Our rehabilitation laboratory trains stroke patients to walk and studies how they recover.
We need a pneumatic lower-body exoskeleton for both legs, worn under a therapist's supervision and fed from our supply case on the floor. Our own workshop will build it.

1. Quantity: two a year. Parts that wear must be replaceable by us without scrapping what surrounds them.
2. Wearers: hip to knee 405 to 450 mm, knee to ankle 345 to 385 mm, ordinary shoes up to 280 by 100 mm. One heel may carry 1,000 N.
3. Movement: hip 25° back to 105° forward; knee straight to 105°; ankle 50° down, 35° up. The legs must also spread 20° and turn 10° each way, and the feet tilt 10° sideways.
4. Sustained help through a 30-minute session: 25 N m at the hip either way, from upright to 90° forward; 50 N m straightening a knee bent 90°; when standing, 20 N m pressing the foot down and 15 N m lifting it.
5. It must follow steps at 250°/s in hip, knee and ankle.
6. It lifts its own legs, up to 90° at the hip, and still helps the patient's.
7. It carries 30 kg of the wearer's trunk at the pelvis.
8. Mass on the wearer: at most 25 kg. It must pass between parallel bars 800 mm apart.
9. Supply: air at 0.6 MPa; 48 V DC, 15 A steady and 42 A in bursts; one tether, leaving behind the wearer.
10. Whatever the controller does, no joint may pass its safe range. After an emergency stop the legs must yield slowly.
11. Our controller needs every joint angle, the force of every air drive and the load under each foot.
12. Use is indoors, clean and dry. Fingers and clothes must stay out of nips.
13. We have mills, lathes, saws and a fitting bench. Regular suppliers do sheet metal, tube bending, springs, casting, moulding, printing, gear cutting, forging, sewing, electronics and surface finishing.

**Design reasoning**

**What loads the legs**

Two cases set the sizes. Rising from a chair loads the knee: 30 kg on two legs is 147 N each. With hip above ankle and the knee at 90°, the knee stands 277 mm off that line, so it needs 147 × 0.277 = 41 N m. Stepping loads the hip, which must lift the machine's leg and help the patient's. I also allow for a hip's burst torque passing through both passive hip joints into the belt.

**Air for slow torque, motors for quick torque**

Air alone is weak where a muscle has shortened: at 90° the hip flexor gives 13 N m against the 25 asked. The hip motor alone gives 21. Together they give 34, so hips and knees get both. The ankle has only two opposed muscles.

At the knee, a cylinder giving 50 N m on a 25 mm pulley needs 2,000 N. At 0.6 MPa that is a 65 mm bore, in practice the 80 mm size, with seal friction. A 40 mm muscle hose weighs 150 g and pulls 3,000 N at 0.3 MPa.

A muscle shortens by about a quarter and its pull falls to nothing on the way. At 90° the knee's 260 mm hose has given up 52 − 39 = 13 of its 65 mm: 3,000 × (1 − 13/65) × 0.025 = 60 N m. Nothing pneumatic bends the knee. Gravity does, with a motor of 3.5 N m, or 22 in bursts.

**Hip grooves that grow as the muscle weakens**

Each hip rope has its own groove of 21 mm radius, 6.5 mm off centre, so its arm grows from about 15 to 27 mm. A round groove of the same radius would give 1,500 × (1 − 44/62.5) × 0.021 = 9 N m at 90°. With the motor that is 30, of which the machine's own leg takes 29.

**Motors along the thigh**

A motor pointing outward from the hip, beyond the angle sensor, would put its plug 250 + 37 + 112 = 399 mm from the middle. That is 798 mm over both, or 818 with the hips at their wider setting. I lay the motors along the thigh and turn the drive with an 18:72 bevel pair. The 200 W hip motor has a 66:1 gearhead, so 264:1 in all: 0.12 N m × 264 × 0.68 = 21.5 N m, taken as 21, at 15,800/264 × 6 = 359°/s. The gearhead takes 12 N m at most, so the driver limits bursts to 0.245 N m, which is 44 at the hip. The shaft's far end runs in a bush, because the pinion would otherwise overhang the gearhead.

**Links that hide their muscles**

Thigh and shank are flat-oval 6061 tubes, 94 × 44 × 1.5 mm, each with two 20 mm muscles inside. Each muscle hangs on a load cell in the joint head. Its 3 mm rope turns round a sheave at the far end and returns outside to the pulley. A sheave carries 2 × 1,500 = 3,000 N on a needle bearing good for 10 kN.

The powered axes lie on the wearer's joints, but the shank tube stands 118 mm ahead of the knee. On the knee's own line its sheave hoods would run into the knee pulley when the shank is set short. Thigh and shank plates of 6 mm 7075 interleave on the knee shaft and slide on the tubes to set the lengths. Tightened to 25 N m, an M8 clamps with 25/(0.2 × 0.008) = 15.6 kN and holds 3.1 kN by friction.

**A knee that cannot be overdriven**

The knee muscle hangs outside, ahead of the thigh. Its own relief valve opens at 0.36 MPa, which limits it to 3.6 kN and 90 N m. The rope turns by 85° on its idler, which then sees 2 × sin 43° × 3.6 = 4.9 kN against 12 kN static. The rope puts about 1.8 kN on each knee bearing, before the wearer's weight.

Every powered joint ends on padded metal stops. Length changes turn the limb against its tubes by up to 2.1°, so the knee's stop is an eccentric with five settings.

**Joints the patient moves himself**

Spreading and turning are passive, on hollow 16 mm steel pins with 11 mm bores. A hip's 65 N m burst bends one to 65,000/312 = 208 MPa. The trunk on one leg adds 294 × 0.146 = 43 N m at the rear pin, 346 MPa in all; quenched and tempered 42CrMo4 yields at about 750. The spreading axis runs fore-aft in line with the wearer's own hip joint but 126 + 22 = 148 mm above it, so at 20° the machine's hip stands 148 × sin 20° = 51 mm outside his and drags the cuffs. How much they can give must be worked out, or the axis lowered. Its pin is held behind him, on a 5 mm back plate. A 4 mm stiffener inside the belt spreads the torque round the pelvis.

**Feet**

The leg comes down 98 mm outside the shoe's centre line. The foot and tread plates reach out under it, so heel and leg both stand within four load washers.

**Making two a year**

No tooling pays at this number. Flat plates are laser-cut, with seats and jig-drilled holes added. Heads, hangers and blocks are milled; pulleys, shafts and plugs are turned. Covers, guards and cuffs are powder-printed in PA12, which allows domes, wells and ports in one piece. One joint head serves both hips and both ankles. Soft parts are cut flat and sewn, glued or riveted.

Bought parts include hoses, motors, bevel gears, bearings, encoders, load cells, fittings, buckles and the tether plug.

**Air and wires**

Eight 6 mm and two 8 mm air tubes enter a junction box behind the pelvis. A 24 mm sleeve runs to each hip and a 20 mm loop passes ahead of each knee, with slack for full bending. Four sensor boards share one CAN line, so only one data cable crosses each knee.

**Building and mending**

Muscles are built and leak-tested first, and those of hip and ankle are hung in the tubes. The tail plates close the links. Knee, hip and ankle stacks follow, then knee muscles, feet, pelvis tubes, covers and cuffs. Last, both legs are hung on the back plate, and the belt is screwed to it. A rope guide unscrews from each muscle, at hip and ankle once the tail plate is off, and brings out rope, stopper and spring while the crimps stay sealed.

Shortening the thigh means opening the knee muscle's guide and adding a 15 mm sleeve for each step, stuck on with a removable glue dot. The cuff pads cover the cuff screws and must be peeled to remove a cuff.

**Check against the brief**

1. Quantity: met. Wear parts: met for ropes, and for hoses once there is a crimping press. Bearings and bushes press out, pads and soles peel off, and straps come away with their rivets. The sleeves are slit off a worn hose, and its plugs are crimped to a new one and leak-tested. The knee's collars hide its sleeves, so each is held by two M3 screws and comes off first; glued, they would make that muscle a unit to be scrapped whole.
2. Fit: met. Hip to knee is 399 to 458 mm in steps of 15, so a wearer's knee may lie up to 8 mm off the axis; knee to ankle 335 to 391 mm, and the binding is 294 × 112 mm inside. The 1,000 N heel load is estimated at 150 MPa in the tread plate, to be tested.
3. Movement: met at the joints; whether the cuffs allow 20° of spread must be worked out, or the spreading axis lowered. Hip −30 to 120°, knee 0 to 120°, ankle 60° down and 40° up. The legs spread 24° and turn 15° each way; the feet tilt 15°.
4. Torque: met by calculation at the joints, missed at the hip for a leg being lifted. The hip gives at least 34 N m, the knee 60, the ankle 24 down and 18 up. Heat over 30 minutes is to be tested. Less the machine's own leg, a lifted leg gets 41 − 23 = 18 N m at 45° and 34 − 29 = 5 at 90°: the hip needs a stronger drive.
5. Speed: to be tested. The motors are fast enough; the ankle depends on how fast its muscles fill.
6. Lifting its own legs: met by estimate at 45°, not yet shown at 90°. I estimate 23 N m for the machine's leg at 45°, against 41 available. At 90° it needs about 29 and has 34, which leaves 5 for the patient. That moment must still be worked out from the parts' masses with the knee straight, where shank and foot reach furthest. With a 51:1 gearhead it would have 29, and help there would come only in bursts.
7. Trunk load: missed on one bent leg, else to be tested. On two legs bent 90° the trunk takes 41 of each knee's 63 N m, and on one leg bent 30° it takes 30 of 33, both before the machine's own weight. On one leg that adds at least 11 × 9.81 × 0.102 = 11, so the knee needs more pressure, worked out with its relief valve, bearings and load cell. Sideways, the passive hinges are held only by the wearer's own limbs, so he must walk in an overhead fall harness; the laboratory has yet to say whether it has one.
8. Mass: budgeted at 20 kg. The parts as sized come to about 22, over that budget but under 25; to be weighed. Width: met when standing, 666 mm over the knee covers, 686 at the wider hip setting.
9. Supply: met. Steady current is 2 × (4.7 + 1.4) = 12.2 A, bursts 2 × (9.2 + 9) = 36.4 A if all four motors peak at once.
10. Safe range: every joint has metal stops, but the knee's must be reset after a length change, and a knock at full speed is to be tested. Hip, knee and ankle can go up to 15° past the movement asked; the buyer must say whether that is safe, or the stops move in. A label on the knee cover, not yet in the model, must give the setting for each length, from 2.1° earlier on the shortest leg to 1.8° later on the longest, and hip, knee and ankle must be seen in line on the stop before the patient stands. Yielding after a stop is to be tested: there is no brake, but 264:1 gearing resists being turned back. The knee has only 56:1 and the ankle no motor: on a stop their muscles must vent through throttles, sized by test.
11. Sensing: met, with six encoders, eight potentiometers, ten muscle load cells and eight foot cells. The knee muscles pull 3 kN, or 3.6 at the relief valve, so they hang on 5 kN cells, and the others on 2 kN ones.
12. Nips: missed in part. Gears and rope wheels are covered or deeply grooved, but the stops at hip, knee and ankle and the edges of the knee's plates stay open, as do straight rope runs along thighs and shanks. Gaiters must close the stops and plate edges, and fixed channels the ropes; their shapes have to be worked out for every angle and length setting. There are no shaft seals beyond the bearings' own, which suits a dry room only.
13. Workshop: met but for crimping, which needs a press and dies still to be bought; every other process is in house or at a regular supplier.

The model that follows lacks the hip's stronger drive, the knee's higher pressure with the parts sized for it, the gaiters and rope channels, the throttles and the knee's label. All of them hold up its release.

design.py (build123d, millimetres) builds the pieces and their assembly, and ends with product, the parts list, where each made piece names the folder of its shop programs. Part 1 of 5:

FILE: design.py
"""Tethered pneumatic exoskeleton for both legs: 14 axes, 10 air muscles, 4 assisting gearmotors."""

import math
from bisect import bisect
from functools import cache
from itertools import accumulate

from build123d import *


# Sizes are those of the left leg: x outward, y backward, z up. "Depth" runs down a link from its joint axis.

# Skeleton. The three powered axes lie on the wearer's own joints, and their angles are his; both tubes stand ahead of his knee
HIP_X, HIP_Y = 250, 32
THIGH, THIGH_AHEAD = 426, 46  # along the thigh tube, and its centre line ahead of the knee
SHANK, SHANK_AHEAD = 343, 118
SHANK_INSET = 9  # the shank's plates interleave with the thigh's
ADJUST = 30
HIP_RANGE, KNEE_RANGE, ANKLE_RANGE = (-30, 120), (0, 120), (-60, 40)  # flexion, flexion, dorsiflexion; 0 is the straight leg
PASSIVE_SWING = 15
HIP_SPREAD_MID, TOE_OUT_MID = 9, 8  # middle of the hip's abduction and of the ankle's rotation
HIP_POSE, KNEE_POSE, SPREAD_POSE = 6, 13, 0.8
TOE_OUT_POSE = {"Left": 7, "Right": 15}
ANKLE_POSE = KNEE_POSE - HIP_POSE
THIGH_SKEW = math.degrees(math.atan2(THIGH_AHEAD, THIGH))
SHANK_SKEW = math.degrees(math.atan2(SHANK_AHEAD, SHANK))
THIGH_TILT, SHANK_TILT = HIP_POSE + THIGH_SKEW, ANKLE_POSE + SHANK_SKEW

# Link: head, tube and tail, alike for thigh and shank but for their length
TUBE_W, TUBE_D, TUBE_WALL, TUBE_R = 44, 94, 1.5, 18
SIDE = TUBE_W / 2
BOND, PRESS = 0.05, 0.02  # play of a bonded seat; a dowel's or bearing's seat is reamed this much under size
TUBE_PLAY = 0.25  # a side, in the tube's raw bore; the head's epoxy fills it
HEAD_TOP, HEAD_TOP_HALF, SHOULDER, SPIGOT = 21, 33, 26, 16
TUBE_END, TAIL_T, TAIL_SPIGOT = {"thigh": 312, "shank": 262}, 6, 5
NUT_BAR_T, NUT_BAR_END, NUT_BAR_SCREW = 12, 8, 12
CLAMP_D, CLAMP_DEPTHS = 8, {"thigh": (227, 297), "shank": (217, 247)}
CARRIER_SCREWS, CARRIER_FOOT = ((-29, -9), (29, -9)), 128
LEAD_HOLE, LEAD_HOLES = 8, ((-24, 10), (24, 10))  # a sensor's plug passes
CELL_BORE, CELL_BORE_OFF, HEAD_POCKET = 17, 1.5, ((-10, 22, 8), (10, 22, 8), (2, 26, 16), (-2, 26, 16))
FAIRLEAD_DEPTH, FAIRLEAD_L, FAIRLEAD_T, FAIRLEAD_FROM, FAIRLEAD_WALL, FAIRLEAD_LIP = 162, 54, 14, 16, 3, 8
FAIRLEAD_SCREWS = [(FAIRLEAD_FROM + 5, along - FAIRLEAD_DEPTH) for along in (-17, 17)]

# Air muscles
MUSCLE_Y, MUSCLE_TOP, FREE_LENGTH = 24, 15, {"hip": 250, "knee": 260, "ankle": 200}
HOSE_ID, HOSE_OD, SLEEVE_OD, FLANGE_D, GRIP = 20, 24, 26.4, 28, 18
HOSE_SQUEEZE, SLEEVE_PLAY = 0.28, 0.2  # a crimp takes this part of the hose's wall; before it, the sleeve slips on with this play
STEM_GROOVES, STEM_GROOVE = (3, 8, 13), 0.4
HEAD_FLANGE, TAIL_FLANGE, PORT_FLAT = 8, 2, 13
PORT_THREAD, PASSAGE_R = 5.5, 6.3
PORT_DEPTH = MUSCLE_TOP + HEAD_FLANGE / 2
KNEE_MUSCLE_Y, KNEE_MUSCLE_TOP = 90, 48  # filled at the straight knee it is 72 mm across, and 7 clear of the thigh tube
KNEE_HOSE_ID, KNEE_HOSE_OD, KNEE_SLEEVE_OD, KNEE_FLANGE_D = 40, 46, 49, 52
KNEE_HEAD_FLANGE, KNEE_TAIL_FLANGE, KNEE_HEAD_FLOOR, KNEE_HOLLOW = 10, 3, 6, 36
KNEE_PORT_R, KNEE_PORT_D, KNEE_PORT_THREAD_L = 13, 10, 8  # M10 x 1, for the air and for the relief valve
COLLAR_TOP_D, COLLAR_BOTTOM_D, COLLAR_BOTTOM_H, COLLAR_BACK = 62, 66, 54, 15
COLLAR_SCREW_R, COLLAR_LUG_T, COLLAR_WELL = 16, 4, 2  # the bottom collar is screwed to the tail plug from below, the top one to the head plug's rim
NEST_OD, NEST_ID, NEST_L, NEST_SEAT = 12, 10, 110, 8
THIGH_STEP = 15  # the thigh is set in such steps; for each that it is shorter than its longest, one more sleeve lies under the knee's stopper
KNEE_NEST_L = NEST_L + 3 * THIGH_STEP
GUIDE_D, GUIDE_L, GUIDE_BORE, GUIDE_HEAD_D, GUIDE_HEAD_T, GUIDE_FLATS = 12, 7, 4.5, 15, 2.5, 13  # M12 x 1
STOPPER_NOSE, STOPPER_HEAD = 26, 4
SPRING_WIRE, SPRING_OD, SPRING_COILS, SPRING_FREE = 0.6, 9.2, 26, 135
CELL_D, CELL_L, CELL_STUD = 13, 28, 8
AIR_BAR, RELIEF_BAR = 6, 3.6  # the knee works on 3 bar; its relief valve opens a fifth above that, and reseats at 3.25

# Ropes and pulleys. A muscle shortens by a quarter, and its pull falls to nothing on the way; on these pulleys that is more than a joint's
# range. The ropes are heat-set 12-strand HMPE, which breaks at 16 kN and asks for wheels of 8 diameters: these have 14 to 17, and a hip's or ankle's
# muscle pulls 9% of that load at most, the knee's 19%. Each has a locked button knot on its stopper, and a spliced eye round its nipple
ROPE, GROOVE_PLAY, ROPE_HOLE, ROPE_SHIM = 3, 0.25, 16, 2
NIPPLE, NIPPLE_L, NIPPLES_APART, NIPPLE_SLIT, NIPPLE_WAIST = 8, 6, 24, 4, 4
PULLEY_R, PULLEY_T, PULLEY_LIP, KNEE_PULLEY_T, ANKLE_HUB_R, ANKLE_HUB_L = 25, 8, 2.5, 12, 16, 18
PULLEY_X, HIP_PULLEY_R, HIP_THROW, HIP_LUG, HIP_FLANGE_R = 29.5, 21, 6.5, 3, 33
HIP_GROOVE_OFF, HANGER_STEP, HANGER_STEP_AT = {1: 1, -1: 7.5}, 8, 36  # the flexor's groove and the extensor's; the hanger's hub is stepped back for the second
IDLER_AT, IDLER_T, IDLER_BORE, IDLER_PLAY = (PULLEY_R - THIGH_AHEAD - KNEE_MUSCLE_Y, 9), 10, 16, 0.3
SHEAVE_R, SHEAVE_LIP, SHEAVE_T, SHEAVE_SKEW, SHEAVE_BORE, SHEAVE_PIN = 20.5, 1.5, 10, 45, 14, 10
SHEAVE_DROP = TAIL_T + 1 + SHEAVE_R + SHEAVE_LIP  # below the tube's end
SHEAVE_X, SHEAVE_Y = SHEAVE_R * math.sin(math.radians(SHEAVE_SKEW)), MUSCLE_Y + SHEAVE_R * math.cos(math.radians(SHEAVE_SKEW))
FORK_W, FORK_L, FORK_PAST, FORK_GAP, THRUST_T = 18, 16, 8, 11.2, 0.5
KEEPER_GAP, KEEPER_WALL, KEEPER_SCREWS = 0.8, 2, ((-4, -10), (-4, 10))
PEG_R, PEG_D, PEG_SEAT, PAD_D, PAD_L, HIP_PEG_AT = 27, 8, 11, 12, 4.5, -18
KNEE_PEG_R, KNEE_PEG_AT, KNEE_PIN_D, KNEE_PIN_L, KNEE_PAD_D, KNEE_PAD_L = 42, 20, 12, 55, 24, 5.5
KNEE_STOP_D, KNEE_STOP_NECK, KNEE_STOP_THROW, KNEE_STOP_FLANGE_D, KNEE_STOP_FLANGE_T, KNEE_STOP_SEAT_R = 22, 18, 2, 33, 5, 13.5
KNEE_STOP_SEAT_OFF, KNEE_STOP_SCREW_R, KNEE_STOP_SETTINGS = 2.9, 11.5, (-70, -35, 0, 35, 70)
SHROUD_WALL, SHROUD_PLAY, SHROUD_TOP, SHROUD_SCREWS, INSERT_L = 2, 0.7, 24, ((27, -13), (45, -13)), 6  # screws: from the idler toward the pulley, and up
SHROUD_HALF = KNEE_PULLEY_T / 2 + SHROUD_PLAY + SHROUD_WALL
HIP_THROW_AT = 90 - sum(HIP_RANGE) / 2 - THIGH_SKEW  # the way that both grooves are off centre
HIP_ANCHOR_AT = {1: -64, -1: 30}
HIP_BOLT_R, HIP_BOLT_AT, HIP_BOLT_DEPTH = 18, (-18, 16, 54, 90), 6.5
KNEE_ANCHOR_AT = -36  # on the shank; at the straight leg the rope still lies in 84 degrees of plain groove before it
KNEE_HUB_R, KNEE_BOLT_R, KNEE_BOLT_AT = 20.5, 16, (45, 135, 225, 315)
KNEE_DOWEL_D, KNEE_DOWEL_R, KNEE_DOWEL_AT = 6, 15, (0, 180, 270)

# Powered joints
SHAFT_D, SHAFT_BORE, SHAFT_HEAD_D, SHAFT_HEAD_T, RING_OD = 20, 10, 26, 3, 23.8
BEARING_OD, BEARING_W, BEARING_FLANGE_D, BEARING_FLANGE_T = BEARING = 37, 9, 40, 2  # F6904, at hip and ankle
KNEE_BEARING_OD, KNEE_BEARING_W, KNEE_BEARING_FLANGE_D, KNEE_BEARING_FLANGE_T = KNEE_BEARING = 32, 7, 35, 1.5  # F6804
KEY_W, KEY_H, KEY_SUNK = 6, 6, 3.5  # DIN 6885-1
PLATE_T, ARM_T, SHIM, MESH_SHIM = 6, 22, 1.5, 0.5
PLATE_OUT = SIDE + PLATE_T
ENCODER_D, ENCODER_T, ENCODER_HUB, NUT_T = 38, 9, 9.5, 6
EAR_R, ANKLE_EAR_R, ANKLE_EAR_POST = 26, 48, 25
MOTOR_X, MOTOR_FACE, MOUNT_T, MOUNT_HALF, MOUNT_FOOT = 46, 54, 8, 17, 5
MOUNT_SCREWS = [(x, z) for x in (-13, 13) for z in (16, 30)]  # across the motor, and from its face toward the joint
NOSE_AT, NOSE_T, NOSE_R, NOSE_BORE, NOSE_PILOT = 19.5, 6, 6, 8, 6  # the post in which the motor's shaft ends, from the joint's axis
GEARHEAD_D, GEARHEAD_L, MOTOR_D, MOTOR_L, GEARHEAD_PILOT, GEARHEAD_PCD = 32, 36, 30, 68, 21, 26
MOTOR_SHAFT_D, MOTOR_FLAT = 8, 3
BEVEL_MODULE, PINION_TEETH, WHEEL_TEETH, BEVEL_FACE, WHEEL_BACK = 1, 18, 72, 10, 15
PINION_GUARD_SCREWS = ((-24, -41), (24, -41))
NUT_X = MOTOR_X + WHEEL_BACK
HANGER_IN = PULLEY_X + PULLEY_T / 2 + ARM_T
BRACKET_IN = SIDE + BEARING_FLANGE_T + SHIM + ARM_T
KNEE_IN = SHANK_INSET + PLATE_OUT
ANKLE_HUB_X = PULLEY_X + (ANKLE_HUB_L - PULLEY_T) / 2
ANKLE_NUT_X = ANKLE_HUB_X + ANKLE_HUB_L / 2 + ENCODER_HUB
# Each shaft: where its head bears, where its nut bears, and the middle and length of each keyseat
SHAFTS = {
    "Hip": (-HANGER_IN, NUT_X, ((-40, 22), (49, 18))),
    "Knee": (-KNEE_IN, NUT_X, ((3.5, 18), (49, 18))),
    "Ankle": (-BRACKET_IN, ANKLE_NUT_X, ((ARM_T / 2 - BRACKET_IN, 22), (ANKLE_HUB_X, ANKLE_HUB_L + KEY_W))),
}
ENCODER_EAR_AT = {"Hip": 90, "Knee": -20, "Ankle": 90}

BLOCK, BLOCK_W, BLOCK_OFFSET, BLOCK_ROUND = 42, 46, 21, 10
PIN_D, PIN_BORE, PIN_SEAT, PIN_CROSS, PIN_HEAD_D, PIN_HEAD_T = 16, 11, 20, 12, 21, 2
PIN_PLAY, PIN_LEAD, SEAT_FLOOR, KNOCK_OUT = 0.02, 0.8, 2, 8
BUSH_OD, BUSH_L, BUSH_FLANGE_D, BUSH_FLANGE_T = 18, 12, 24, 1
PIN_REACH = BLOCK + 2 * BUSH_FLANGE_T
STOP_R, STOP_D, STOP_SEAT, STOP_SLOT, CROSS_PIN_D = 16, 6, 10, 5.5, 4
STOP_PINS = ((0, STOP_R), (0, -STOP_R))
POT_EAR, POT_D, POT_T = 17.5, 28, 9
HANGER_H, ANKLE_DROP, LUG_T = 126, 78, PIN_SEAT + SEAT_FLOOR
KNUCKLE_W, KNUCKLE_HALF, KNUCKLE_SPIGOT, KNUCKLE_PIN, KNUCKLE_HOLLOW = 28, 23, 26, 13, 10
CAP_W, CAP_H, CAP_WALL, CAP_POST, CAP_LEAD_AT = 32, 17, 1.5, 4, 50

# Covers
COVER_WALL, BOX_WALL = 2, 2.5
HOOD_END, HOOD_WAIST, HOOD_WAIST_R = 192, 140, 60
# The hip cover's sections from its rim outward: x; the dome's top, front and back; the motor part's front and back; the dome's front and rear radius
HOOD_ROWS = [(-21, 45, 106, 56, 30, 55, 63, 32), (0, 46, 107, 58, 30, 56, 64, 34), (30, 45, 98, 58, 30, 56, 62, 34), (46, 43, 83, 56, 29, 55, 58, 34),
             (58, 41, 62, 52, 24, 50, 50, 34), (66, 33, 42, 44, 14, 40, 38, 31), (70, 24, 28, 34, 4, 30, 26, 24)]
KNEE_COVER_ROWS = [(10, -32, 34, 67, 4), (90, -32, 34, 67, 4), (150, -32, 34, 67, 3.8), (200, -31, 33, 63, 3.4)]
RED_R, RED_X, RED_ENDS = 29, 38, ((84, 16), (169, 14))  # each end's depth and rounding
KNEE_DISC_R, KNEE_DISC_X, KNEE_DISC_AT, ANKLE_COVER_R, ANKLE_COVER_X = 58, 75, (-8, -12), 67, 64
KNEE_EYE_D, KNEE_EYE_DEEP, KNEE_EYE_HOLE = 32, 4, 10
HIP_DISC_R, HIP_DISC_X, HIP_DISC_FROM = 29, 74, 50
RED_BEAD_AT, RED_BEAD_W, RED_BEAD_H = 132, 3, 1.5
HOOD_SCREWS = ((44, 16), (-25, -100), (24, -138))
KNEE_COVER_SCREWS = ((25, 62), (25, 100), (-23, 184))
ENCODER_LEAD_AT = 100  # from the shank's axis
ANKLE_COVER_SCREWS, STANDOFF_L = ((-11, -75), (11, -75)), 10
HOOD_PORT, KNEE_PORT_AT, HIP_CONDUIT, KNEE_CONDUIT = (38, -18), (48, 60), 24, 20
PORT_WALL, PORT_PLAY, PORT_SLIT, CLIP_W = 2.7, 0.3, 10, 5  # a clip draws each slit port onto its sleeve
HOOD_PORT_END, KNEE_PORT_L, GUARD_PORT, GUARD_PORT_WAY, GUARD_PORT_L = 74, 33, (-190, 44, 15), (-0.15, 1, 0.3), 46
HORN, HORN_R, HORN_PLATE_R, CHIN_R, CHIN_FROM = (-150, -12), 50, 37, 110, -38
GUARD_T, GUARD_ROUND, GUARD_BACK, GUARD_END, GUARD_NOTCH = 9, 16, -134, -96, (-183, 6, 17)  # the front sheave's hood slides in the notch
HORN_BAR_AT, HORN_BAR_HALF, HORN_BAR_T, HORN_BAR_SCREWS = 102, 15, 15, ((-7, -7), (-7, 7), (7, -7), (7, 7))  # across, and degrees along
HOSE_CLAMP_W, HOSE_CLAMP_L, HOSE_CLAMP_Z, HOSE_CLAMP_SCREWS = 34, 20, -21, ((-12, -6), (-12, 6), (12, -6), (12, 6))

# Sensor board
BOARD_W, BOARD_L, BOARD_T, BOARD_DEPTH = 44, 68, 1.6, 126
BOARD_HOLES = ((-17, -29), (17, -29), (-17, 29), (17, 29))
SOCKET_PITCH, SOCKET_HIGH, ENCODER_SOCKET_MORE = 8.5, 1.5, 1  # an encoder's socket has six pins
# Side-entry sockets: the middle of each one's mouth on the board's edge, and the way that it faces. The two long edges are alike.
BOARD_SOCKETS = {
    **{(name, edge): (edge * BOARD_W / 2, (k - 2) * SOCKET_PITCH - ENCODER_SOCKET_MORE * (name == "encoder"), 90 - 90 * edge) for edge in (-1, 1) for k, name in enumerate(("encoder", "cell 1", "cell 2", "pot", "cell 3"))},
    **{("bus", edge): (edge * SOCKET_PITCH / 2, -BOARD_L / 2, -90) for edge in (-1, 1)},
}

# Cuffs: the thigh's is coaxial with the line from hip to knee, the shank's with that from knee to ankle
POST_W, POST_H, POST_WINDOW, POST_FLOOR = 36, 44, 22, 7
POST_SCREWS = [(x, y) for x in (-12, 12) for y in (-16, 16)]
SHELL_T, PAD_T, PAD_PAST, STRAP_T, CUFF_STRAP_W, CUFF_BAND_W = 5, 4, 3, 2, 50, 25
RIVET_D, RIVET_HEAD, RIVET_WALL, RIVET_BITE = 4, 9, 3, 0.2
THIGH_POST_UP, THIGH_POST_L, SHANK_POST_DOWN, SHANK_POST_L = 66, 17, 212, 12  # along the limb from the knee
# Outer radius at the post and taper; centre inward of and behind the post's end; top, its rise toward the outside, bottom and strap's middle;
# and round the limb, the front edge, the buckle, the strap's tail and the upright band
THIGH_CUFF = dict(r=74, taper=6, inward=88, behind=39, top=68, rise=15, bottom=-54, strap=-8, front=-106, buckle=-90, tail=-79, band=-68)
SHANK_CUFF = dict(r=51, taper=6, inward=58, behind=0, top=50, rise=0, bottom=-80, strap=-15, front=-144, buckle=-120, tail=-100, band=-84)
CUFF_TO, CUFF_STRAP_FROM, CUFF_RIVET_AT, CUFF_RIVET_APART, BUCKLE_FOOT = 48, 29, 38, 28, 34
TAB_AT, TAB_L, TAB_W, TAB_SEWN = -140, 54, 40, 20
HAUNCH_H, HAUNCH_OFF, HAUNCH_AT = 5, 14, -20  # it thickens the shin cuff toward its boss

# Foot
SOLE_T, TREAD_T, FOOT_CELL_T, FOOT_PLATE_T, BOSS_T, BOSS_D, BOSS_SPIGOT = 4, 4, 5, 5, 15, 44, 21
FOOT_TOP = SOLE_T + TREAD_T + FOOT_CELL_T + FOOT_PLATE_T
FOOT_IN, HEEL_HALF, BALL_HALF = 98, 50, 60
FOOT_CELLS = ((-8, 40), (118, 24), (-36, -203), (36, -203))  # the wearer's heel and the leg's boss both lie within them
BINDING_SCREWS = ((-30, 32), (30, 32), (-30, -15), (30, -15), (-40, -140), (40, -140))
BOSS_SCREWS = (45, 135, 225, 315)
BINDING_FLOOR, BINDING_WALL = 3, 4
# Half width between the rails, rivet's place, lean forward, height, bend, width, rivets across it; the ladder's rail (1 is the outer), width and tail; the buckle's slope
TOE_STRAP = dict(half=BALL_HALF, y=-172, z=14, lean=0, high=46, bend=42, wide=20, rivets=(0,), rail=1, ladder=20, tail=20, slope=0)
ANKLE_STRAP = dict(half=HEEL_HALF, y=-32, z=42, lean=40, high=80, bend=34, wide=36, rivets=(-7, 7), rail=-1, ladder=25, tail=36, slope=45)
RATCHET_L, RATCHET_BASE, RATCHET_H, RATCHET_RIVETS, RATCHET_FLAT, RATCHET_BEND = 32, 4.4, 12, (-8, 8), 40, 16
LADDER_PITCH, LADDER_TOOTH, STRAP_END = 3, 1.2, 9

# Pelvis
FRAME_D, FRAME_WALL, FRAME_BEND = 25, 2.5, 50
ABDUCTION_X, ARM_BACK = 96, 168  # the abduction axis lies over the wearer's hip joint, and its knuckle this far behind it
SOCKET_W, SOCKET_H, SOCKET_T, SOCKET_STEM, SOCKET_FLANGE, SOCKET_ROOT, SOCKET_Z = 44, 60, 24, 22, 7, 6.2, -28
SOCKET_SCREWS = [(x, z) for x in (-12, 12) for z in (-24, 24)]
WIDTH_STEPS = (0, 10)  # each hip can be set this much further out
BACK_T = 5
BOX_W, BOX_H, BOX_D, BOX_Z = 132, 170, 58, -45
BOX_SCREWS = [(x, BOX_Z + z) for x in (-58, 58) for z in (-77, 77)]
BOX_BOARDS, GYRO_AT, BOX_PORT_Z = ((-31.5, -8), (31.5, -8)), (0, -66), -75
BOX_PORT_L, POT_LEAD_HIGH, BOARD_SPACER_L = 12, 46, 40  # the air tubes and leads pass under the boards
LID_W, LID_H, LID_LAP, LID_SCREWS = 108, 146, 9, [(x, y) for x in (-49, 49) for y in (-58, 58)]
TETHER_D, GLAND_D, GLAND_NUT_D, GLAND_L, GLAND_Y, GLAND_WALL, PLUG_D, PLUG_L, PORT_Y = 30, 40, 50, 42, 27, 6, 68, 110, 30
BELT_W, BELT_D, BELT_R, BELT_T, BELT_H, BELT_Z, BELT_TILT = 356, 254, 108, 4, 122, -68, 6
STIFFENER_T, STIFFENER_H, STIFFENER_WRAP, STIFFENER_HOLE = 4, 108, 70, 76
BELT_SCREWS = [(x, BELT_Z + z) for x in (-57, 57) for z in (-44, 44)]
BACK_PAD_T, BACK_PAD_H, BACK_PAD_RISE, WAIST_STRAP_W = 10, 185, 30, 50
D_RING_AT, KEEPER_X, BELT_GAP = 36, 52, 66
D_RING_Z, D_RING_H, D_RING_WIRE, D_RING_CORNER, RING_TAB_T, RING_TAB_W = -42, 24, 3.6, 2.5, 1, 25
EDGING_T, EDGING_W, BELT_STUD_Z = 1, 12, 36
WAIST_BAR_X, WAIST_BAR_D, WAIST_TAIL = 24, 4, 62


# ---- Helpers

def polar(r, angle):
    return r * math.cos(math.radians(angle)), r * math.sin(math.radians(angle))


def spin(angle):
    return Rot(0, 0, angle)


def outline(*rounds):
    """The face inside a taut band that runs anticlockwise round circles (x, y, r): r < 0 is a hollow, r = 0 a corner."""
    ways = [math.atan2(b[1] - a[1], b[0] - a[0]) - math.acos((a[2] - b[2]) / math.dist(a[:2], b[:2])) for a, b in zip(rounds, rounds[1:] + rounds[:1])]
    on = lambda c, way: Vector(c[0] + c[2] * math.cos(way), c[1] + c[2] * math.sin(way))
    edges = []
    for k, c in enumerate(rounds):
        if c[2]:
            sweep = math.copysign(math.copysign(1, c[2]) * (ways[k] - ways[k - 1]) % math.tau, c[2])
            edges.append(Edge.make_three_point_arc(on(c, ways[k - 1]), on(c, ways[k - 1] + sweep / 2), on(c, ways[k])))
        edges.append(Edge.make_line(on(c, ways[k]), on(rounds[(k + 1) % len(rounds)], ways[k])))
    return Face(Wire(edges))


def half_section(*points):
    """The face that a turned piece is revolved from: (radius, z), or (radius, z, fillet)."""
    face = Face(Wire.make_polygon([(p[0], 0, p[1]) for p in points]))
    for r, z, radius in (p for p in points if len(p) == 3):
        face = face.fillet_2d(radius, [face.vertices().sort_by_distance((r, 0, z))[0]])
    return face


PITCH = {2.5: 0.45, 3: 0.5, 4: 0.7, 5: 0.8, 6: 1.0, 8: 1.25, 10: 1.0, 12: 1.0}
FINE_FROM = 10  # M10 and M12 are fine threads


def hole(d, depth, lead=0.0, through=False):
    """A hole down from each current location, with a lead-in at its mouth, and at its far end if it goes through."""
    r = d / 2
    mouth = [(r + lead, 0), (r, -lead)] if lead else [(r, 0)]
    end = [(r, lead - depth), (r + lead, -depth)] if lead and through else [(r, -depth)]
    add(Solid.revolve(half_section((0, 0), *mouth, *end, (0, -depth)), 360, Axis.Z), mode=Mode.SUBTRACT)


def tapped(d, depth):
    """A blind thread with its core hole below."""
    hole(d, depth)
    hole(d - PITCH[d], depth + 2 * PITCH[d])


def reamed(d, depth, lead=0.0):
    """A blind seat with the end of its drilled hole below."""
    hole(d, depth, lead)
    hole(round(d - 0.2, 1), depth + 0.6)


def side_plane(x):
    """Looking at the leg from outside: X backward, Y up, Z outward."""
    return Location(Plane((x, 0, 0), x_dir=(0, 1, 0), z_dir=(1, 0, 0)))


def facing(at, way):
    return Location(Plane(at, z_dir=way))


def arc_slot(radius, start, sweep, width):
    inner, outer, mid, end = radius - width / 2, radius + width / 2, start + sweep / 2, start + sweep
    tip = lambda a, way: Vector(polar(radius, a)) + Vector(polar(width / 2, a + way))
    return Face(Wire([
        Edge.make_three_point_arc(polar(outer, start), polar(outer, mid), polar(outer, end)),
        Edge.make_three_point_arc(polar(outer, end), tip(end, 90), polar(inner, end)),
        Edge.make_three_point_arc(polar(inner, end), polar(inner, mid), polar(inner, start)),
        Edge.make_three_point_arc(polar(inner, start), tip(start, -90), polar(outer, start))]))


def sector(inner, outer, start, sweep, corner=0.0):
    ring = lambda r: [polar(r, start + sweep * f) for f in (0, 0.5, 1)]
    a, b = ring(inner), ring(outer)
    face = Face(Wire([Edge.make_line(a[0], b[0]), Edge.make_three_point_arc(*b), Edge.make_line(b[2], a[2]), Edge.make_three_point_arc(*a[::-1])]))
    return face.fillet_2d(corner, face.vertices()) if corner else face


def keyed_bore(thick, top, key_at=90):
    """A bore for the joint shaft, with its DIN 6885-1 keyway."""
    with Locations((0, 0, top)):
        hole(SHAFT_D, thick, 0.5, through=True)
    with Locations(Pos(0, 0, top - thick / 2) * Rot(0, 0, key_at)):
        Box(SHAFT_D / 2 + KEY_H - KEY_SUNK + 0.1, KEY_W, thick, align=(Align.MIN, Align.CENTER, Align.CENTER), mode=Mode.SUBTRACT)


def pivot_seat(at, across, through=0):
    """Seat for a pivot pin below the place at: its bore, on whose flat floor the pin stops, its cross pin's hole and the holes of its two stop pins."""
    with Locations(at):
        reamed(PIN_D, PIN_SEAT - 0.6, 0.5)
        if through:
            hole(KNOCK_OUT, through)
    with Locations(*[at * Pos(*pin) for pin in STOP_PINS]):
        hole(STOP_D - PRESS, through) if through else reamed(STOP_D - PRESS, STOP_SEAT)
    with Locations(at * Pos(across / 2, 0, -PIN_CROSS) * Rot(0, 90, 0)):
        hole(CROSS_PIN_D, across)


class Band:
    """A strip in plan: its outer face starts at a point with a heading, and runs by flats (length) and left-hand bends (outer radius, angle); both negative, a right-hand one."""

    def __init__(self, start, heading, path, thick, wide, corner=0, holes=()):
        self.start, self.heading, self.path, self.thick, self.wide, self.corner, self.holes = start, heading, path, thick, wide, corner, holes

    def places(self):
        """The place at the start of each flat or bend, and at the end: X along the strip, Y into it."""
        places = [Pos(*self.start) * Rot(0, 0, self.heading)]
        for run in self.path:
            places.append(places[-1] * (Pos(0, run[0]) * Rot(0, 0, run[1]) * Pos(0, -run[0]) if isinstance(run, tuple) else Pos(run, 0)))
        return places

    def place(self, k, part):
        """The place at a part of the way along a flat or bend."""
        run = self.path[k]
        return self.places()[k] * (Pos(0, run[0]) * Rot(0, 0, part * run[1]) * Pos(0, -run[0]) if isinstance(run, tuple) else Pos(part * run, 0))

    def hole_places(self):
        """Holes are (run, length or angle along it, height, diameter); their places look out of the outer face."""
        whole = lambda run: run[1] if isinstance(run, tuple) else run
        return [self.place(k, s / whole(self.path[k])) * Pos(0, 0, z) * Rot(90, 0, 0) for k, s, z, _ in self.holes]

    def solid(self):
        places = self.places()
        with BuildPart() as strip:
            for place, run in zip(places, self.path):
                if isinstance(run, tuple):
                    radius, angle = run
                    plan = Pos(0, radius) * (sector(radius - self.thick, radius, -90, angle) if radius > 0 else sector(-radius, self.thick - radius, 90 + angle, -angle))
                else:
                    plan = Pos(run / 2, self.thick / 2) * Face.make_rect(run, self.thick)
                extrude(place * plan, self.wide / 2, both=True)
            if self.corner:
                tips = [(end * Pos(0, self.thick / 2, z * self.wide / 2)).position for end in (places[0], places[-1]) for z in (-1, 1)]
                fillet([min(strip.edges(), key=lambda e: (e.center() - tip).length) for tip in tips], self.corner)
            for place, (*_, d) in zip(self.hole_places(), self.holes):
                with Locations(place * Pos(0, 0, 1)):
                    hole(d, self.thick + 2 + d / 10)
        return strip.part


def arch(x, y0, y1, rim, crown, n):
    """A cover's section at x: half a superellipse of fullness n, from y0 to y1, between rim and crown."""
    y, half = (y0 + y1) / 2, (y1 - y0) / 2
    turns = [k * math.pi / 200 for k in range(201)]
    fine = [Vector(x, y + half * math.copysign(abs(math.cos(t)) ** (2 / n), math.cos(t)), rim + (crown - rim) * (math.sin(t) ** (2 / n) if 0 < k < 200 else 0)) for k, t in enumerate(turns)]
    run = [0, *accumulate((b - a).length for a, b in zip(fine, fine[1:]))]
    spots = [(bisect(run, s := run[-1] * k / 12) - 1, s) for k in range(1, 12)]
    points = [fine[0], *(fine[i] + (fine[i + 1] - fine[i]) * ((s - run[i]) / (run[i + 1] - run[i])) for i, s in spots), fine[-1]]
    curve = Edge.make_spline(points, [Vector(0, 0, way * run[-1] / 12) for way in (1, -1)], parameters=list(range(13)), scale=False)
    return Wire([curve, Edge.make_line(fine[-1], fine[0])])


def evenly(rows, count):
    """Rows at even steps, on curves that pass through the given ones without overshoot."""
    steps = [math.hypot(b[0] - a[0], max(abs(v - u) for u, v in zip(a[1:4], b[1:4]))) for a, b in zip(rows, rows[1:])]
    rates = [[(v - u) / h for u, v in zip(a, b)] for a, b, h in zip(rows, rows[1:], steps)]
    slopes = [rates[0], *([2 * p * q / (p + q) if p * q > 0 else 0 for p, q in zip(a, b)] for a, b in zip(rates, rates[1:])), rates[-1]]
    out = []
    for i in range(count):
        s, k = i * sum(steps) / (count - 1), 0
        while k < len(steps) - 1 and s > steps[k]:
            s, k = s - steps[k], k + 1
        t, h = s / steps[k], steps[k]
        out.append([(1 + 2 * t) * (1 - t) ** 2 * a + t * (1 - t) ** 2 * h * p + t * t * (3 - 2 * t) * b + t * t * (t - 1) * h * q for a, b, p, q in zip(rows[k], rows[k + 1], slopes[k], slopes[k + 1])])
    return out


def cowl(rows, rim, at, wall=0.0):
    """A cover's body, lofted along X of at through rows (x, y0, y1, crown, fullness); with a wall, the room inside it, which is open at both ends."""
    slope = lambda k, i: (rows[min(k + 1, len(rows) - 1)][i] - rows[max(k - 1, 0)][i]) / (rows[min(k + 1, len(rows) - 1)][0] - rows[max(k - 1, 0)][0])
    rows = [[r[0], *(r[i] + way * wall * math.hypot(1, slope(k, i)) for i, way in ((1, 1), (2, -1), (3, -1))), r[4]] for k, r in enumerate(rows)]
    if wall:
        rows[0][0] -= 1
        rows[-1][0] += 1
    return Solid.make_loft([at * arch(x, y0, y1, rim - bool(wall), crown, n) for x, y0, y1, crown, n in evenly(rows, 10)])


UP_MOTOR = Plane((0, 0, 0), x_dir=(0, 0, 1), z_dir=(1, 0, 0))


# ---- Links. Origin on the joint axis, the tube down -z, the pulley on the +x side.

def link_tube(link, tapping_holes=(), standoffs=()):
    with BuildPart() as tube:
        with BuildSketch(Plane.XY.offset(-SHOULDER)):
            RectangleRounded(TUBE_W, TUBE_D, TUBE_R)
            offset(amount=-TUBE_WALL, mode=Mode.SUBTRACT)
        extrude(amount=SHOULDER - TUBE_END[link])
        with Locations(*[side_plane(SIDE) * Pos(0, -depth) for depth in CLAMP_DEPTHS[link]]):
            hole(CLAMP_D + 0.5, TUBE_W)
        for depth in tapping_holes:
            with Locations(facing((-SIDE, 0, -depth), (-1, 0, 0))):
                hole(2.7, TUBE_WALL)
        for y, z in standoffs:
            with Locations(side_plane(SIDE) * Pos(y, z)):
                hole(4.2, TUBE_WALL)
    return tube.part


SHANK_STANDOFFS = [*ANKLE_COVER_SCREWS, *((y, z - BOARD_DEPTH) for y, z in BOARD_HOLES)]
EAR_STANDOFF = (0, -ANKLE_EAR_R)


@cache
def make_left_thigh_tube():
    return link_tube("thigh", tapping_holes=[CARRIER_FOOT], standoffs=FAIRLEAD_SCREWS)


def make_right_thigh_tube():
    return mirror(make_left_thigh_tube(), Plane.XZ)


def make_shank_tube():
    return link_tube("shank", standoffs=[*SHANK_STANDOFFS, EAR_STANDOFF])


def make_joint_head():
    """Bonded into the tube: carries the joint's bearings, and the two muscles on their load cells."""
    inset = TUBE_WALL + TUBE_PLAY
    with BuildPart() as head:
        with BuildSketch(Plane.XY.offset(HEAD_TOP)):
            RectangleRounded(TUBE_W, TUBE_D, TUBE_R)
        extrude(amount=-HEAD_TOP - SHOULDER)
        with BuildSketch(Plane.XY.offset(-SHOULDER)):
            RectangleRounded(TUBE_W - 2 * inset, TUBE_D - 2 * inset, TUBE_R - inset)
        extrude(amount=-SPIGOT)
        for s in (-1, 1):
            corner = Face(Wire.make_polygon([(0, s * HEAD_TOP_HALF, HEAD_TOP), (0, s * TUBE_D / 2, HEAD_TOP), (0, s * TUBE_D / 2, -MUSCLE_TOP - 5)]))
            extrude(corner, SIDE, both=True, mode=Mode.SUBTRACT)
        with BuildSketch(Plane.XY.offset(-SHOULDER)):
            RectangleRounded(TUBE_W - 8, TUBE_D - 8, TUBE_R - 2)
        extrude(amount=-SPIGOT, mode=Mode.SUBTRACT)
        with BuildSketch(Plane.XY.offset(-SHOULDER)):
            with Locations(*[(0, s * MUSCLE_Y) for s in (-1, 1)]):
                Circle(FLANGE_D / 2 + 0.5)
            with PolarLocations(0, 2):
                add(outline(*HEAD_POCKET))
        extrude(amount=SHOULDER - MUSCLE_TOP + 0.5, mode=Mode.SUBTRACT)
        with Locations(*[facing((-CELL_BORE_OFF, s * MUSCLE_Y, -SHOULDER), (0, 0, -1)) for s in (-1, 1)]):
            hole(CELL_BORE, SHOULDER - MUSCLE_TOP + CELL_L)  # off centre: a cell's lead slides up beside it
        with Locations(*[(0, s * MUSCLE_Y, HEAD_TOP) for s in (-1, 1)]):
            hole(6.6, HEAD_TOP)
        with Locations(side_plane(SIDE)):
            hole(BEARING_OD - PRESS, TUBE_W, 0.5, through=True)
        with Locations(*[facing((sx * SIDE, *polar(PEG_R, 90 + sy * (90 - at))), (sx, 0, 0)) for sx, at in ((-1, 0), (1, HIP_PEG_AT)) for sy in (-1, 1)]):
            reamed(PEG_D - PRESS, PEG_SEAT)
        with Locations(*[facing((-SIDE, s * MUSCLE_Y, -PORT_DEPTH), (-1, 0, 0)) for s in (-1, 1)]):
            hole(10.5, SIDE - 6)
        with Locations(*[facing((-SIDE, y, z), (-1, 0, 0)) for y, z in LEAD_HOLES]):
            hole(LEAD_HOLE, SIDE - 6)
        with Locations(*[facing((-SIDE, y, z), (-1, 0, 0)) for y, z in CARRIER_SCREWS]):
            tapped(4, 8)
    return head.part


def sheave_place(s):
    """From the tube's end: Z along the sheave's pin, X down the link."""
    return Location(Plane((SHEAVE_X, s * SHEAVE_Y, -SHEAVE_DROP), x_dir=(0, 0, -1), z_dir=(-SHEAVE_Y + MUSCLE_Y, s * SHEAVE_X, 0)))


def make_tensioner_plate():
    """Closes the tube, whose end lies at z = 0; its two skewed forks turn the ropes out of the tube and back to the pulley."""
    inset, forks = TUBE_WALL + TUBE_PLAY, [Pos(SHEAVE_X, s * SHEAVE_Y) * Rot(0, 0, -s * SHEAVE_SKEW) for s in (-1, 1)]
    with BuildPart() as plate:
        tips = [(forks[1] * Pos(s * (FORK_W / 2 - 1.5), FORK_L / 2 - 1.5)).position for s in (1, -1)]
        end = [(SIDE + 4.2, 31, -4.2), *((tip.X, tip.Y, 1.5) for tip in tips), (7, TUBE_D / 2 + 4.2, -4.2), (TUBE_R - SIDE, TUBE_D / 2 - TUBE_R, TUBE_R)]
        extrude(Pos(0, 0, -TAIL_T) * outline(*end, *((x, -y, r) for x, y, r in end[::-1])), TAIL_T)
        with BuildSketch():
            RectangleRounded(TUBE_W - 2 * inset, TUBE_D - 2 * inset, TUBE_R - inset)
            RectangleRounded(TUBE_W - 2 * inset - 4, TUBE_D - 2 * inset - 4, TUBE_R - inset - 2, mode=Mode.SUBTRACT)
            Rectangle(TUBE_W, NUT_BAR_T + 8, mode=Mode.SUBTRACT)
        extrude(amount=TAIL_SPIGOT)
        with BuildSketch(Plane.XY.offset(-TAIL_T)):
            with Locations(*forks):
                RectangleRounded(FORK_W, FORK_L, 1.5)
                Rectangle(FORK_GAP, FORK_L, mode=Mode.SUBTRACT)
        extrude(amount=TAIL_T - SHEAVE_DROP - FORK_PAST)
        with Locations(*[sheave_place(s) * Pos(0, 0, FORK_W / 2) for s in (-1, 1)]):
            hole(SHEAVE_PIN - PRESS, FORK_W)
        with Locations(*[(0, s * MUSCLE_Y) for s in (-1, 1)]):
            hole(ROPE_HOLE, TAIL_T)  # a rope guide's head stands in it
        with Locations(*[(s * NUT_BAR_SCREW, 0) for s in (-1, 1)]):
            hole(4.5, TAIL_T)
        with Locations(*KEEPER_SCREWS):
            hole(3, TAIL_T)
    return plate.part


def make_sheave_guard():
    """Two hoods on a foot. They keep a slack rope in its sheave's groove, and fingers and cloth out of it."""
    inner, foot = SHEAVE_R + SHEAVE_LIP + KEEPER_GAP, -TAIL_T - 3
    outer, rise = inner + KEEPER_WALL, SHEAVE_DROP - TAIL_T
    with BuildPart() as guard:
        for s in (-1, 1):
            with BuildSketch(Plane(sheave_place(s))):
                Circle(outer)
                Rectangle(rise, 2 * outer, align=(Align.MAX, Align.CENTER))
            extrude(amount=FORK_GAP / 2 + KEEPER_WALL, both=True)
        split(bisect_by=Plane.XY.offset(-TAIL_T), keep=Keep.BOTTOM)
        with BuildSketch(Plane.XY.offset(foot)):
            with Locations((KEEPER_SCREWS[0][0], 0)):
                Rectangle(8, 2 * MUSCLE_Y)
        extrude(amount=3)
        for s in (-1, 1):
            with BuildSketch(Plane(sheave_place(s))):
                Circle(inner)
                Rectangle(outer, 2 * inner, align=(Align.MAX, Align.CENTER))
            extrude(amount=FORK_GAP / 2, both=True, mode=Mode.SUBTRACT)
            with Locations(sheave_place(s) * Pos(FORK_PAST + 1.5, 0)):
                Box(2 * outer, 2 * FORK_PAST + 3, FORK_W, align=(Align.MAX, Align.CENTER, Align.CENTER), mode=Mode.SUBTRACT)
        with Locations(*[(x, y, -TAIL_T) for x, y in KEEPER_SCREWS]):
            hole(3.4, 3)
    return guard.part


def nut_bar(link):
    """Stands between the muscles' tails and takes the four length-setting screws. Its edges are faced to suit its own tube's bore."""
    wide, (upper, lower) = TUBE_W - 2 * TUBE_WALL - 0.1, (TUBE_END[link] - depth for depth in CLAMP_DEPTHS[link])
    with BuildPart() as bar:
        with BuildSketch(Plane.XZ):
            Rectangle(wide, upper + NUT_BAR_END, align=(Align.CENTER, Align.MIN))
            with Locations((0, (upper + lower) / 2)):
                RectangleRounded(wide - 10, upper - lower - 2 * NUT_BAR_END, 5, mode=Mode.SUBTRACT)
        extrude(amount=NUT_BAR_T / 2, both=True)
        with Locations(*[facing((s * wide / 2, 0, z), (s, 0, 0)) for s in (-1, 1) for z in (upper, lower)]):
            tapped(CLAMP_D, 13)
        with Locations(*[facing((s * NUT_BAR_SCREW, 0, 0), (0, 0, -1)) for s in (-1, 1)]):
            tapped(4, 7.5)
    return bar.part


def make_nut_bar():
    return nut_bar("thigh")


def make_shank_nut_bar():
    return nut_bar("shank")


def rope_groove(pitch_r, outside):
    """Half section of a round-bottomed rope groove."""
    g = (ROPE + GROOVE_PLAY) / 2
    return Plane.XZ * outline((pitch_r - ROPE / 2 + g, 0, g), (outside, -g, 0), (outside, g, 0))


def rope_wheel(pitch_r, lip, thick, bore):
    """Half section of a wheel with a round-bottomed rope groove."""
    r, h, g = pitch_r + lip, thick / 2, (ROPE + GROOVE_PLAY) / 2
    root = pitch_r - ROPE / 2 + g
    corners = [(root, g), (r, g), (r, h), (bore / 2, h), (bore / 2, -h), (r, -h), (r, -g), (root, -g)]
    points = [Vector(x, 0, z) for x, z in corners]
    return Face(Wire([*(Edge.make_line(a, b) for a, b in zip(points, points[1:])), Edge.make_three_point_arc(points[-1], (root - g, 0, 0), points[0])]))


def make_sheave():
    with BuildPart() as sheave:
        revolve(rope_wheel(SHEAVE_R, SHEAVE_LIP, SHEAVE_T, 10), Axis.Z)
        with Locations((0, 0, SHEAVE_T / 2)):
            hole(SHEAVE_BORE - PRESS, SHEAVE_T, 0.4, through=True)
    return sheave.part


def make_knee_idler():
    """Turns the knee muscle's rope back to the pulley."""
    with BuildPart() as idler:
        revolve(rope_wheel(PULLEY_R, PULLEY_LIP, IDLER_T, 10), Axis.Z)
        with Locations((0, 0, IDLER_T / 2)):
            hole(IDLER_BORE - PRESS, IDLER_T, 0.4, through=True)
    return idler.part


def make_rope_fairlead():
    """The hip flexor's rope runs through it, clear of the wearer's hand and clothes."""
    face, front, wall, foot = SIDE + FAIRLEAD_T, TUBE_D / 2, FAIRLEAD_WALL, FAIRLEAD_FROM + 10
    lip, r = SIDE - FAIRLEAD_LIP, 4.2
    with BuildPart() as block:
        profile = outline((SIDE, FAIRLEAD_FROM, 0), (face - 1.5, FAIRLEAD_FROM + 1.5, 1.5), (face - wall, front - wall, wall), (lip, front, 0), (lip, front - wall, 0),
                          (face - wall - r, front - wall - r, -r), (face - wall - r, foot + r, -r), (SIDE, foot, 0))
        extrude(profile, FAIRLEAD_L / 2, both=True)
        with Locations(*[side_plane(face) * Pos(y, z + FAIRLEAD_DEPTH) for y, z in FAIRLEAD_SCREWS]):
            hole(3.4, FAIRLEAD_T)
        with Locations(*[facing((SIDE, y, z + FAIRLEAD_DEPTH), (-1, 0, 0)) for y, z in FAIRLEAD_SCREWS]):
            hole(4.4, STANDOFF_L - TUBE_WALL + 0.5)  # the tube's two standoffs locate it
    return block.part


def rope_nipple(length):
    """The rope's spliced eye lies round its waist."""
    r, waist, low, high = NIPPLE / 2, NIPPLE_WAIST / 2, (length - NIPPLE_WAIST) / 2, (length + NIPPLE_WAIST) / 2
    with BuildPart() as nipple:
        revolve(half_section((0, 0), (r, 0), (r, low), (waist, low), (waist, high), (r, high), (r, length), (0, length)), Axis.Z)
    return nipple.part


def make_rope_nipple():
    return rope_nipple(NIPPLE_L)


def make_knee_rope_nipple():
    return rope_nipple(KNEE_PULLEY_T)


def make_idler_spacer():
    return ring(IDLER_BORE, KNEE_PIN_D + 0.3, SIDE - IDLER_T / 2 - IDLER_PLAY)


SHROUD_LEAN = math.degrees(math.atan2(IDLER_AT[1], -IDLER_AT[0]))
SHROUD = Pos(*IDLER_AT) * spin(-SHROUD_LEAN)  # on the thigh plates: X from the idler to the pulley


@cache
def make_left_rope_guard():
    """A channel round the knee's rope from the muscle to the pulley, pushed on from the front. It fills all three nips, and keeps a slack rope on the idler."""
    span, inner, notch = math.hypot(*IDLER_AT), PULLEY_R + PULLEY_LIP + KEEPER_GAP, IDLER_BORE / 2 + 0.5
    outer, hub = inner + SHROUD_WALL, KNEE_HUB_R + 1
    behind = lambda x, r: outline((x, 0, r), (2 * span, -r, 0), (2 * span, r, 0))
    with BuildPart() as guard:
        side = outline((0, 0, outer), (span + 12, -outer, 0), (span + 12, 0, 0), (34, 8, -8), (12, SHROUD_TOP - 6, 6), (*on_plate(spin(SHROUD_LEAN), [(2 - outer, SHROUD_TOP)])[0], 2))
        extrude(side, SHROUD_HALF, both=True)
        extrude(outline(*((*at, 4.5) for at in SHROUD_SCREWS)), -SIDE)
        extrude(behind(0, inner), IDLER_T / 2 + SHROUD_PLAY, both=True, mode=Mode.SUBTRACT)
        extrude(behind(span, inner), KNEE_PULLEY_T / 2 + SHROUD_PLAY, both=True, mode=Mode.SUBTRACT)
        extrude(behind(0, notch), SIDE, both=True, mode=Mode.SUBTRACT)
        extrude(behind(span, hub), SIDE, both=True, mode=Mode.SUBTRACT)
        with Locations(spin(SHROUD_LEAN)):
            Box(inner, 2 * SHROUD_TOP, ROPE + 2 * SHROUD_PLAY, align=(Align.MAX, Align.MIN, Align.CENTER), mode=Mode.SUBTRACT)
        with Locations(*[facing((x, y, -SIDE), (0, 0, -1)) for x, y in SHROUD_SCREWS]):
            hole(4, INSERT_L + 2)
    return guard.part


def make_right_rope_guard():
    return mirror(make_left_rope_guard(), Plane.YZ)


# ---- Muscles. Each stands along z with its head plug on top.

def stem(d, way):
    """Outline of a plug's stem from its flange to its tip. The crimp presses the hose and its cords to the floor of three sharp-edged grooves."""
    r, points = d / 2, []
    for z in STEM_GROOVES:
        points += [(r, way * z), (r - STEM_GROOVE, way * z), (r - STEM_GROOVE, way * (z + 2)), (r, way * (z + 2))]
    return [(r, 0), *points, (r, way * (GRIP - 1)), (r - 0.5, way * GRIP)]

def make_head_plug():
    with BuildPart() as plug:
        revolve(half_section((0, HEAD_FLANGE), (FLANGE_D / 2 - 0.5, HEAD_FLANGE), (FLANGE_D / 2, HEAD_FLANGE - 0.5), (FLANGE_D / 2, 0), *stem(HOSE_ID, -1), (0, -GRIP)), Axis.Z)
        with Locations((-PORT_FLAT, 0, 0)):
            Box(5, FLANGE_D, HEAD_FLANGE, align=(Align.MAX, Align.CENTER, Align.MIN), mode=Mode.SUBTRACT)
        with Locations((0, 0, HEAD_FLANGE)):
            tapped(6, CELL_STUD + 2)
        with Locations(facing((-PORT_FLAT, 0, HEAD_FLANGE / 2), (-1, 0, 0))):
            tapped(5, PORT_THREAD)
        with Locations(facing((-PASSAGE_R, 0, -GRIP), (0, 0, -1))):
            hole(3, GRIP + HEAD_FLANGE / 2)
    return plug.part


def make_knee_head_plug():
    with BuildPart() as plug:
        r = KNEE_FLANGE_D / 2
        revolve(half_section((0, KNEE_HEAD_FLANGE), (r - 0.5, KNEE_HEAD_FLANGE), (r, KNEE_HEAD_FLANGE - 0.5), (r, 0), *stem(KNEE_HOSE_ID, -1),
                             (KNEE_HOLLOW / 2, -GRIP), (KNEE_HOLLOW / 2, -KNEE_HEAD_FLOOR), (0, -KNEE_HEAD_FLOOR)), Axis.Z)
        with Locations((0, 0, KNEE_HEAD_FLANGE)):
            tapped(6, CELL_STUD + 2)
        with Locations(*[(s * KNEE_PORT_R, 0, KNEE_HEAD_FLANGE) for s in (-1, 1)]):
            hole(KNEE_PORT_D, KNEE_PORT_THREAD_L)
            hole(KNEE_PORT_D - PITCH[KNEE_PORT_D], KNEE_HEAD_FLANGE + KNEE_HEAD_FLOOR)
        with Locations(*[facing((0, s * (r + 1), KNEE_HEAD_FLANGE / 2), (0, s, 0)) for s in (-1, 1)]):
            tapped(3, 7)  # for the top collar
    return plug.part


def tail_plug(hose, flange_d, flange_t):
    """The nested tube, glued in its stem, is the muscle's seal; the rope guide screws in from outside."""
    with BuildPart() as plug:
        revolve(half_section((0, -flange_t), (flange_d / 2 - 0.5, -flange_t), (flange_d / 2, 0.5 - flange_t), (flange_d / 2, 0), *stem(hose, 1), (0, GRIP)), Axis.Z)
        with Locations((0, 0, GRIP)):
            hole(NEST_OD + BOND, NEST_SEAT, 0.5)
            hole(GUIDE_D - PITCH[GUIDE_D], GRIP + flange_t)
        with Locations(facing((0, 0, -flange_t), (0, 0, -1))):
            hole(GUIDE_D, GUIDE_L + 2)
    return plug.part


def make_rope_guide():
    """The stopper's seat. Unscrewed, it comes away with rope, stopper and spring, and the muscle stays sealed."""
    r, head = GUIDE_D / 2, GUIDE_HEAD_D / 2
    with BuildPart() as guide:
        revolve(half_section((0, -GUIDE_HEAD_T), (head, -GUIDE_HEAD_T), (head, 0), (r - 0.8, 0), (r - 0.8, 2), (r, 2), (r, GUIDE_L - 0.6), (r - 0.6, GUIDE_L), (0, GUIDE_L)), Axis.Z)
        with Locations((0, 0, GUIDE_L)):
            hole(GUIDE_BORE, GUIDE_L + GUIDE_HEAD_T)
        Box(GUIDE_FLATS, GUIDE_HEAD_D, 4 * GUIDE_L, mode=Mode.INTERSECT)
    return guide.part


def make_tail_plug():
    return tail_plug(HOSE_ID, FLANGE_D, TAIL_FLANGE)


def make_knee_tail_plug():
    with BuildPart() as plug:
        add(tail_plug(KNEE_HOSE_ID, KNEE_FLANGE_D, KNEE_TAIL_FLANGE))
        with Locations(*[facing((s * COLLAR_SCREW_R, 0, -KNEE_TAIL_FLANGE), (0, 0, -1)) for s in (-1, 1)]):
            tapped(3, 7)  # for the bottom collar
    return plug.part


def ring(outside, inside, length, edge=0.0):
    with BuildPart() as part:
        Cylinder(outside / 2, length, align=(Align.CENTER, Align.CENTER, Align.MIN))
        with Locations((0, 0, length)):
            hole(inside, length, edge, through=True)
    return part.part


def crimp_sleeve(outside, hose_od, hose_id, blank):
    """As crimped, or the blank of the same metal that slips over the hose."""
    inside, open_bore = hose_od - HOSE_SQUEEZE * (hose_od - hose_id), hose_od + SLEEVE_PLAY
    return ring(round(math.sqrt(outside ** 2 - inside ** 2 + open_bore ** 2), 2), open_bore, GRIP, 0.5) if blank else ring(outside, inside, GRIP, 0.5)


def make_crimp_sleeve(blank=False):
    return crimp_sleeve(SLEEVE_OD, HOSE_OD, HOSE_ID, blank)


def make_knee_crimp_sleeve(blank=False):
    return crimp_sleeve(KNEE_SLEEVE_OD, KNEE_HOSE_OD, KNEE_HOSE_ID, blank)


def make_nested_tube():
    return ring(NEST_OD, NEST_ID, NEST_L)


def make_knee_nested_tube():
    return ring(NEST_OD, NEST_ID, KNEE_NEST_L)


def slotted_sleeve(length):
    """It goes on the rope sideways with the rope guide unscrewed, under the stopper and its spring, and the muscle shuts it in."""
    with BuildPart() as sleeve:
        Cylinder(NEST_ID / 2 - 0.15, length, align=(Align.CENTER, Align.CENTER, Align.MIN))
        extrude(outline((0, 0, GUIDE_BORE / 2), (0, NEST_ID, GUIDE_BORE / 2)), length, mode=Mode.SUBTRACT)
    return sleeve.part


def make_rope_sleeve():
    """Shortens the knee's rope by one step of the thigh's length."""
    return slotted_sleeve(THIGH_STEP)


def make_rope_shim():
    """Sets a hip's or ankle's rope, so that its stopper just seats with the joint on its hard stop. A new rope has one; up to four more take up its bedding in."""
    return slotted_sleeve(ROPE_SHIM)


def make_tube_cap():
    with BuildPart() as cap:
        r = (NEST_ID - BOND) / 2
        revolve(half_section((0, 1.5), (NEST_OD / 2 - 0.5, 1.5), (NEST_OD / 2, 1), (NEST_OD / 2, 0), (r, 0), (r, -2.5), (r - 0.5, -3), (0, -3)), Axis.Z)
    return cap.part


def stopper(nose):
    """The rope guide catches its nose; the spring lifts it when the joint runs ahead of the muscle."""
    with BuildPart() as part:  # the rope's knot, which lies on its head, is left out
        bore, n, r, top = ROPE / 2 + 0.1, nose / 2, NEST_ID / 2 - 0.1, STOPPER_NOSE + STOPPER_HEAD
        revolve(half_section((bore, 0), (n - 0.2, 0), (n, 0.2), (n, STOPPER_NOSE), (r, STOPPER_NOSE), (r, top - 0.5), (r - 0.5, top), (bore, top)), Axis.Z)
    return part.part


def make_stopper():
    return stopper(6.5)


def make_knee_stopper():
    return stopper(7.5)


# Each muscle: the joint angle at which its stopper is seated, the angle as posed, and its pulley; the hip's eccentric grooves by their mean arm
MUSCLES = {
    "hip flexor": (HIP_RANGE[0], HIP_POSE, HIP_PULLEY_R), "hip extensor": (HIP_RANGE[1], HIP_POSE, HIP_PULLEY_R),
    "knee extensor": (KNEE_RANGE[1], KNEE_POSE, PULLEY_R),
    "dorsiflexor": (ANKLE_RANGE[0], ANKLE_POSE, PULLEY_R), "plantarflexor": (ANKLE_RANGE[1], ANKLE_POSE, PULLEY_R),
}
LIFT = {name: math.radians(abs(posed - seated)) * radius for name, (seated, posed, radius) in MUSCLES.items()}


def take_up_spring(muscle):
    return ring(SPRING_OD, SPRING_OD - 2 * SPRING_WIRE, STOPPER_NOSE + LIFT[muscle])


def make_hip_flexor_spring():
    return take_up_spring("hip flexor")


def make_hip_extensor_spring():
    return take_up_spring("hip extensor")


def make_knee_extensor_spring():
    return take_up_spring("knee extensor")


def make_dorsiflexor_spring():
    return take_up_spring("dorsiflexor")


def make_plantarflexor_spring():
    return take_up_spring("plantarflexor")


def make_top_collar():
    with BuildPart() as collar:
        r, seat, top = COLLAR_TOP_D / 2, KNEE_FLANGE_D / 2 + 0.2, KNEE_HEAD_FLANGE + 4
        revolve(half_section((seat - 4, top), (r, top, 3.5), (r, -GRIP - 1, 1.5), (seat, -GRIP - 1), (seat, KNEE_HEAD_FLANGE), (seat - 4, KNEE_HEAD_FLANGE)), Axis.Z)
        with Locations(*[facing((0, s * (r + 1), KNEE_HEAD_FLANGE / 2), (0, s, 0)) for s in (-1, 1)]):
            hole(6.2, COLLAR_WELL + 1)
            hole(3.4, 7)
    return collar.part


def make_bottom_collar():
    """A domed guard over the knee muscle's tail, open toward the thigh's plates; the idler and its guard enter its slot when the thigh is set short."""
    r, seat, top = COLLAR_BOTTOM_D / 2, KNEE_FLANGE_D / 2 + 0.2, GRIP + 4
    low, hole_r = top - COLLAR_BOTTOM_H, SHROUD_HALF + 2.5
    with BuildPart() as collar:
        revolve(half_section((seat, top), (r, top, 1.5), (r, low, 21), (hole_r, low), (hole_r, low + 3), (seat - 3, low + 3, 11), (seat - 3, -KNEE_TAIL_FLANGE), (seat, -KNEE_TAIL_FLANGE)), Axis.Z)
        Box(2 * SHROUD_HALF + 2, r + 1, COLLAR_BOTTOM_H, align=(Align.CENTER, Align.MIN, Align.MAX), mode=Mode.SUBTRACT)
        back = outline((r, COLLAR_BACK - 10, 0), (r, r, 0), (-r, r, 0), (-r, COLLAR_BACK - 10, 0), (6 - SIDE, COLLAR_BACK, 0), (SIDE - 6, COLLAR_BACK, 0))
        extrude(back, COLLAR_BOTTOM_H, both=True, mode=Mode.SUBTRACT)
        with Locations((0, COLLAR_BACK - 4, -KNEE_TAIL_FLANGE)):
            Box(2 * r, r, COLLAR_BOTTOM_H, align=(Align.CENTER, Align.MIN, Align.MIN), mode=Mode.SUBTRACT)  # blunts the seat's two tips
        for s in (-1, 1):  # two lugs under the tail plug, for its screws
            extrude(Pos(0, 0, -KNEE_TAIL_FLANGE) * outline((s * COLLAR_SCREW_R, 0, 4), (s * seat, 0, 4)), -COLLAR_LUG_T)
            with Locations((s * COLLAR_SCREW_R, 0, -KNEE_TAIL_FLANGE)):
                hole(3.4, COLLAR_BOTTOM_H)
            with Locations((s * COLLAR_SCREW_R, 0, -KNEE_TAIL_FLANGE - COLLAR_LUG_T)):
                hole(6.2, COLLAR_BOTTOM_H)  # the screw and its key pass through the dome
    return collar.part


BRACKET_FOOT, BRACKET_EYE, BRACKET_WINDOW = 18, 10, ((-54, 16, 8), (-66, -5, 6))
BRACKET_W, BRACKET_ROOT = 30, 4.2
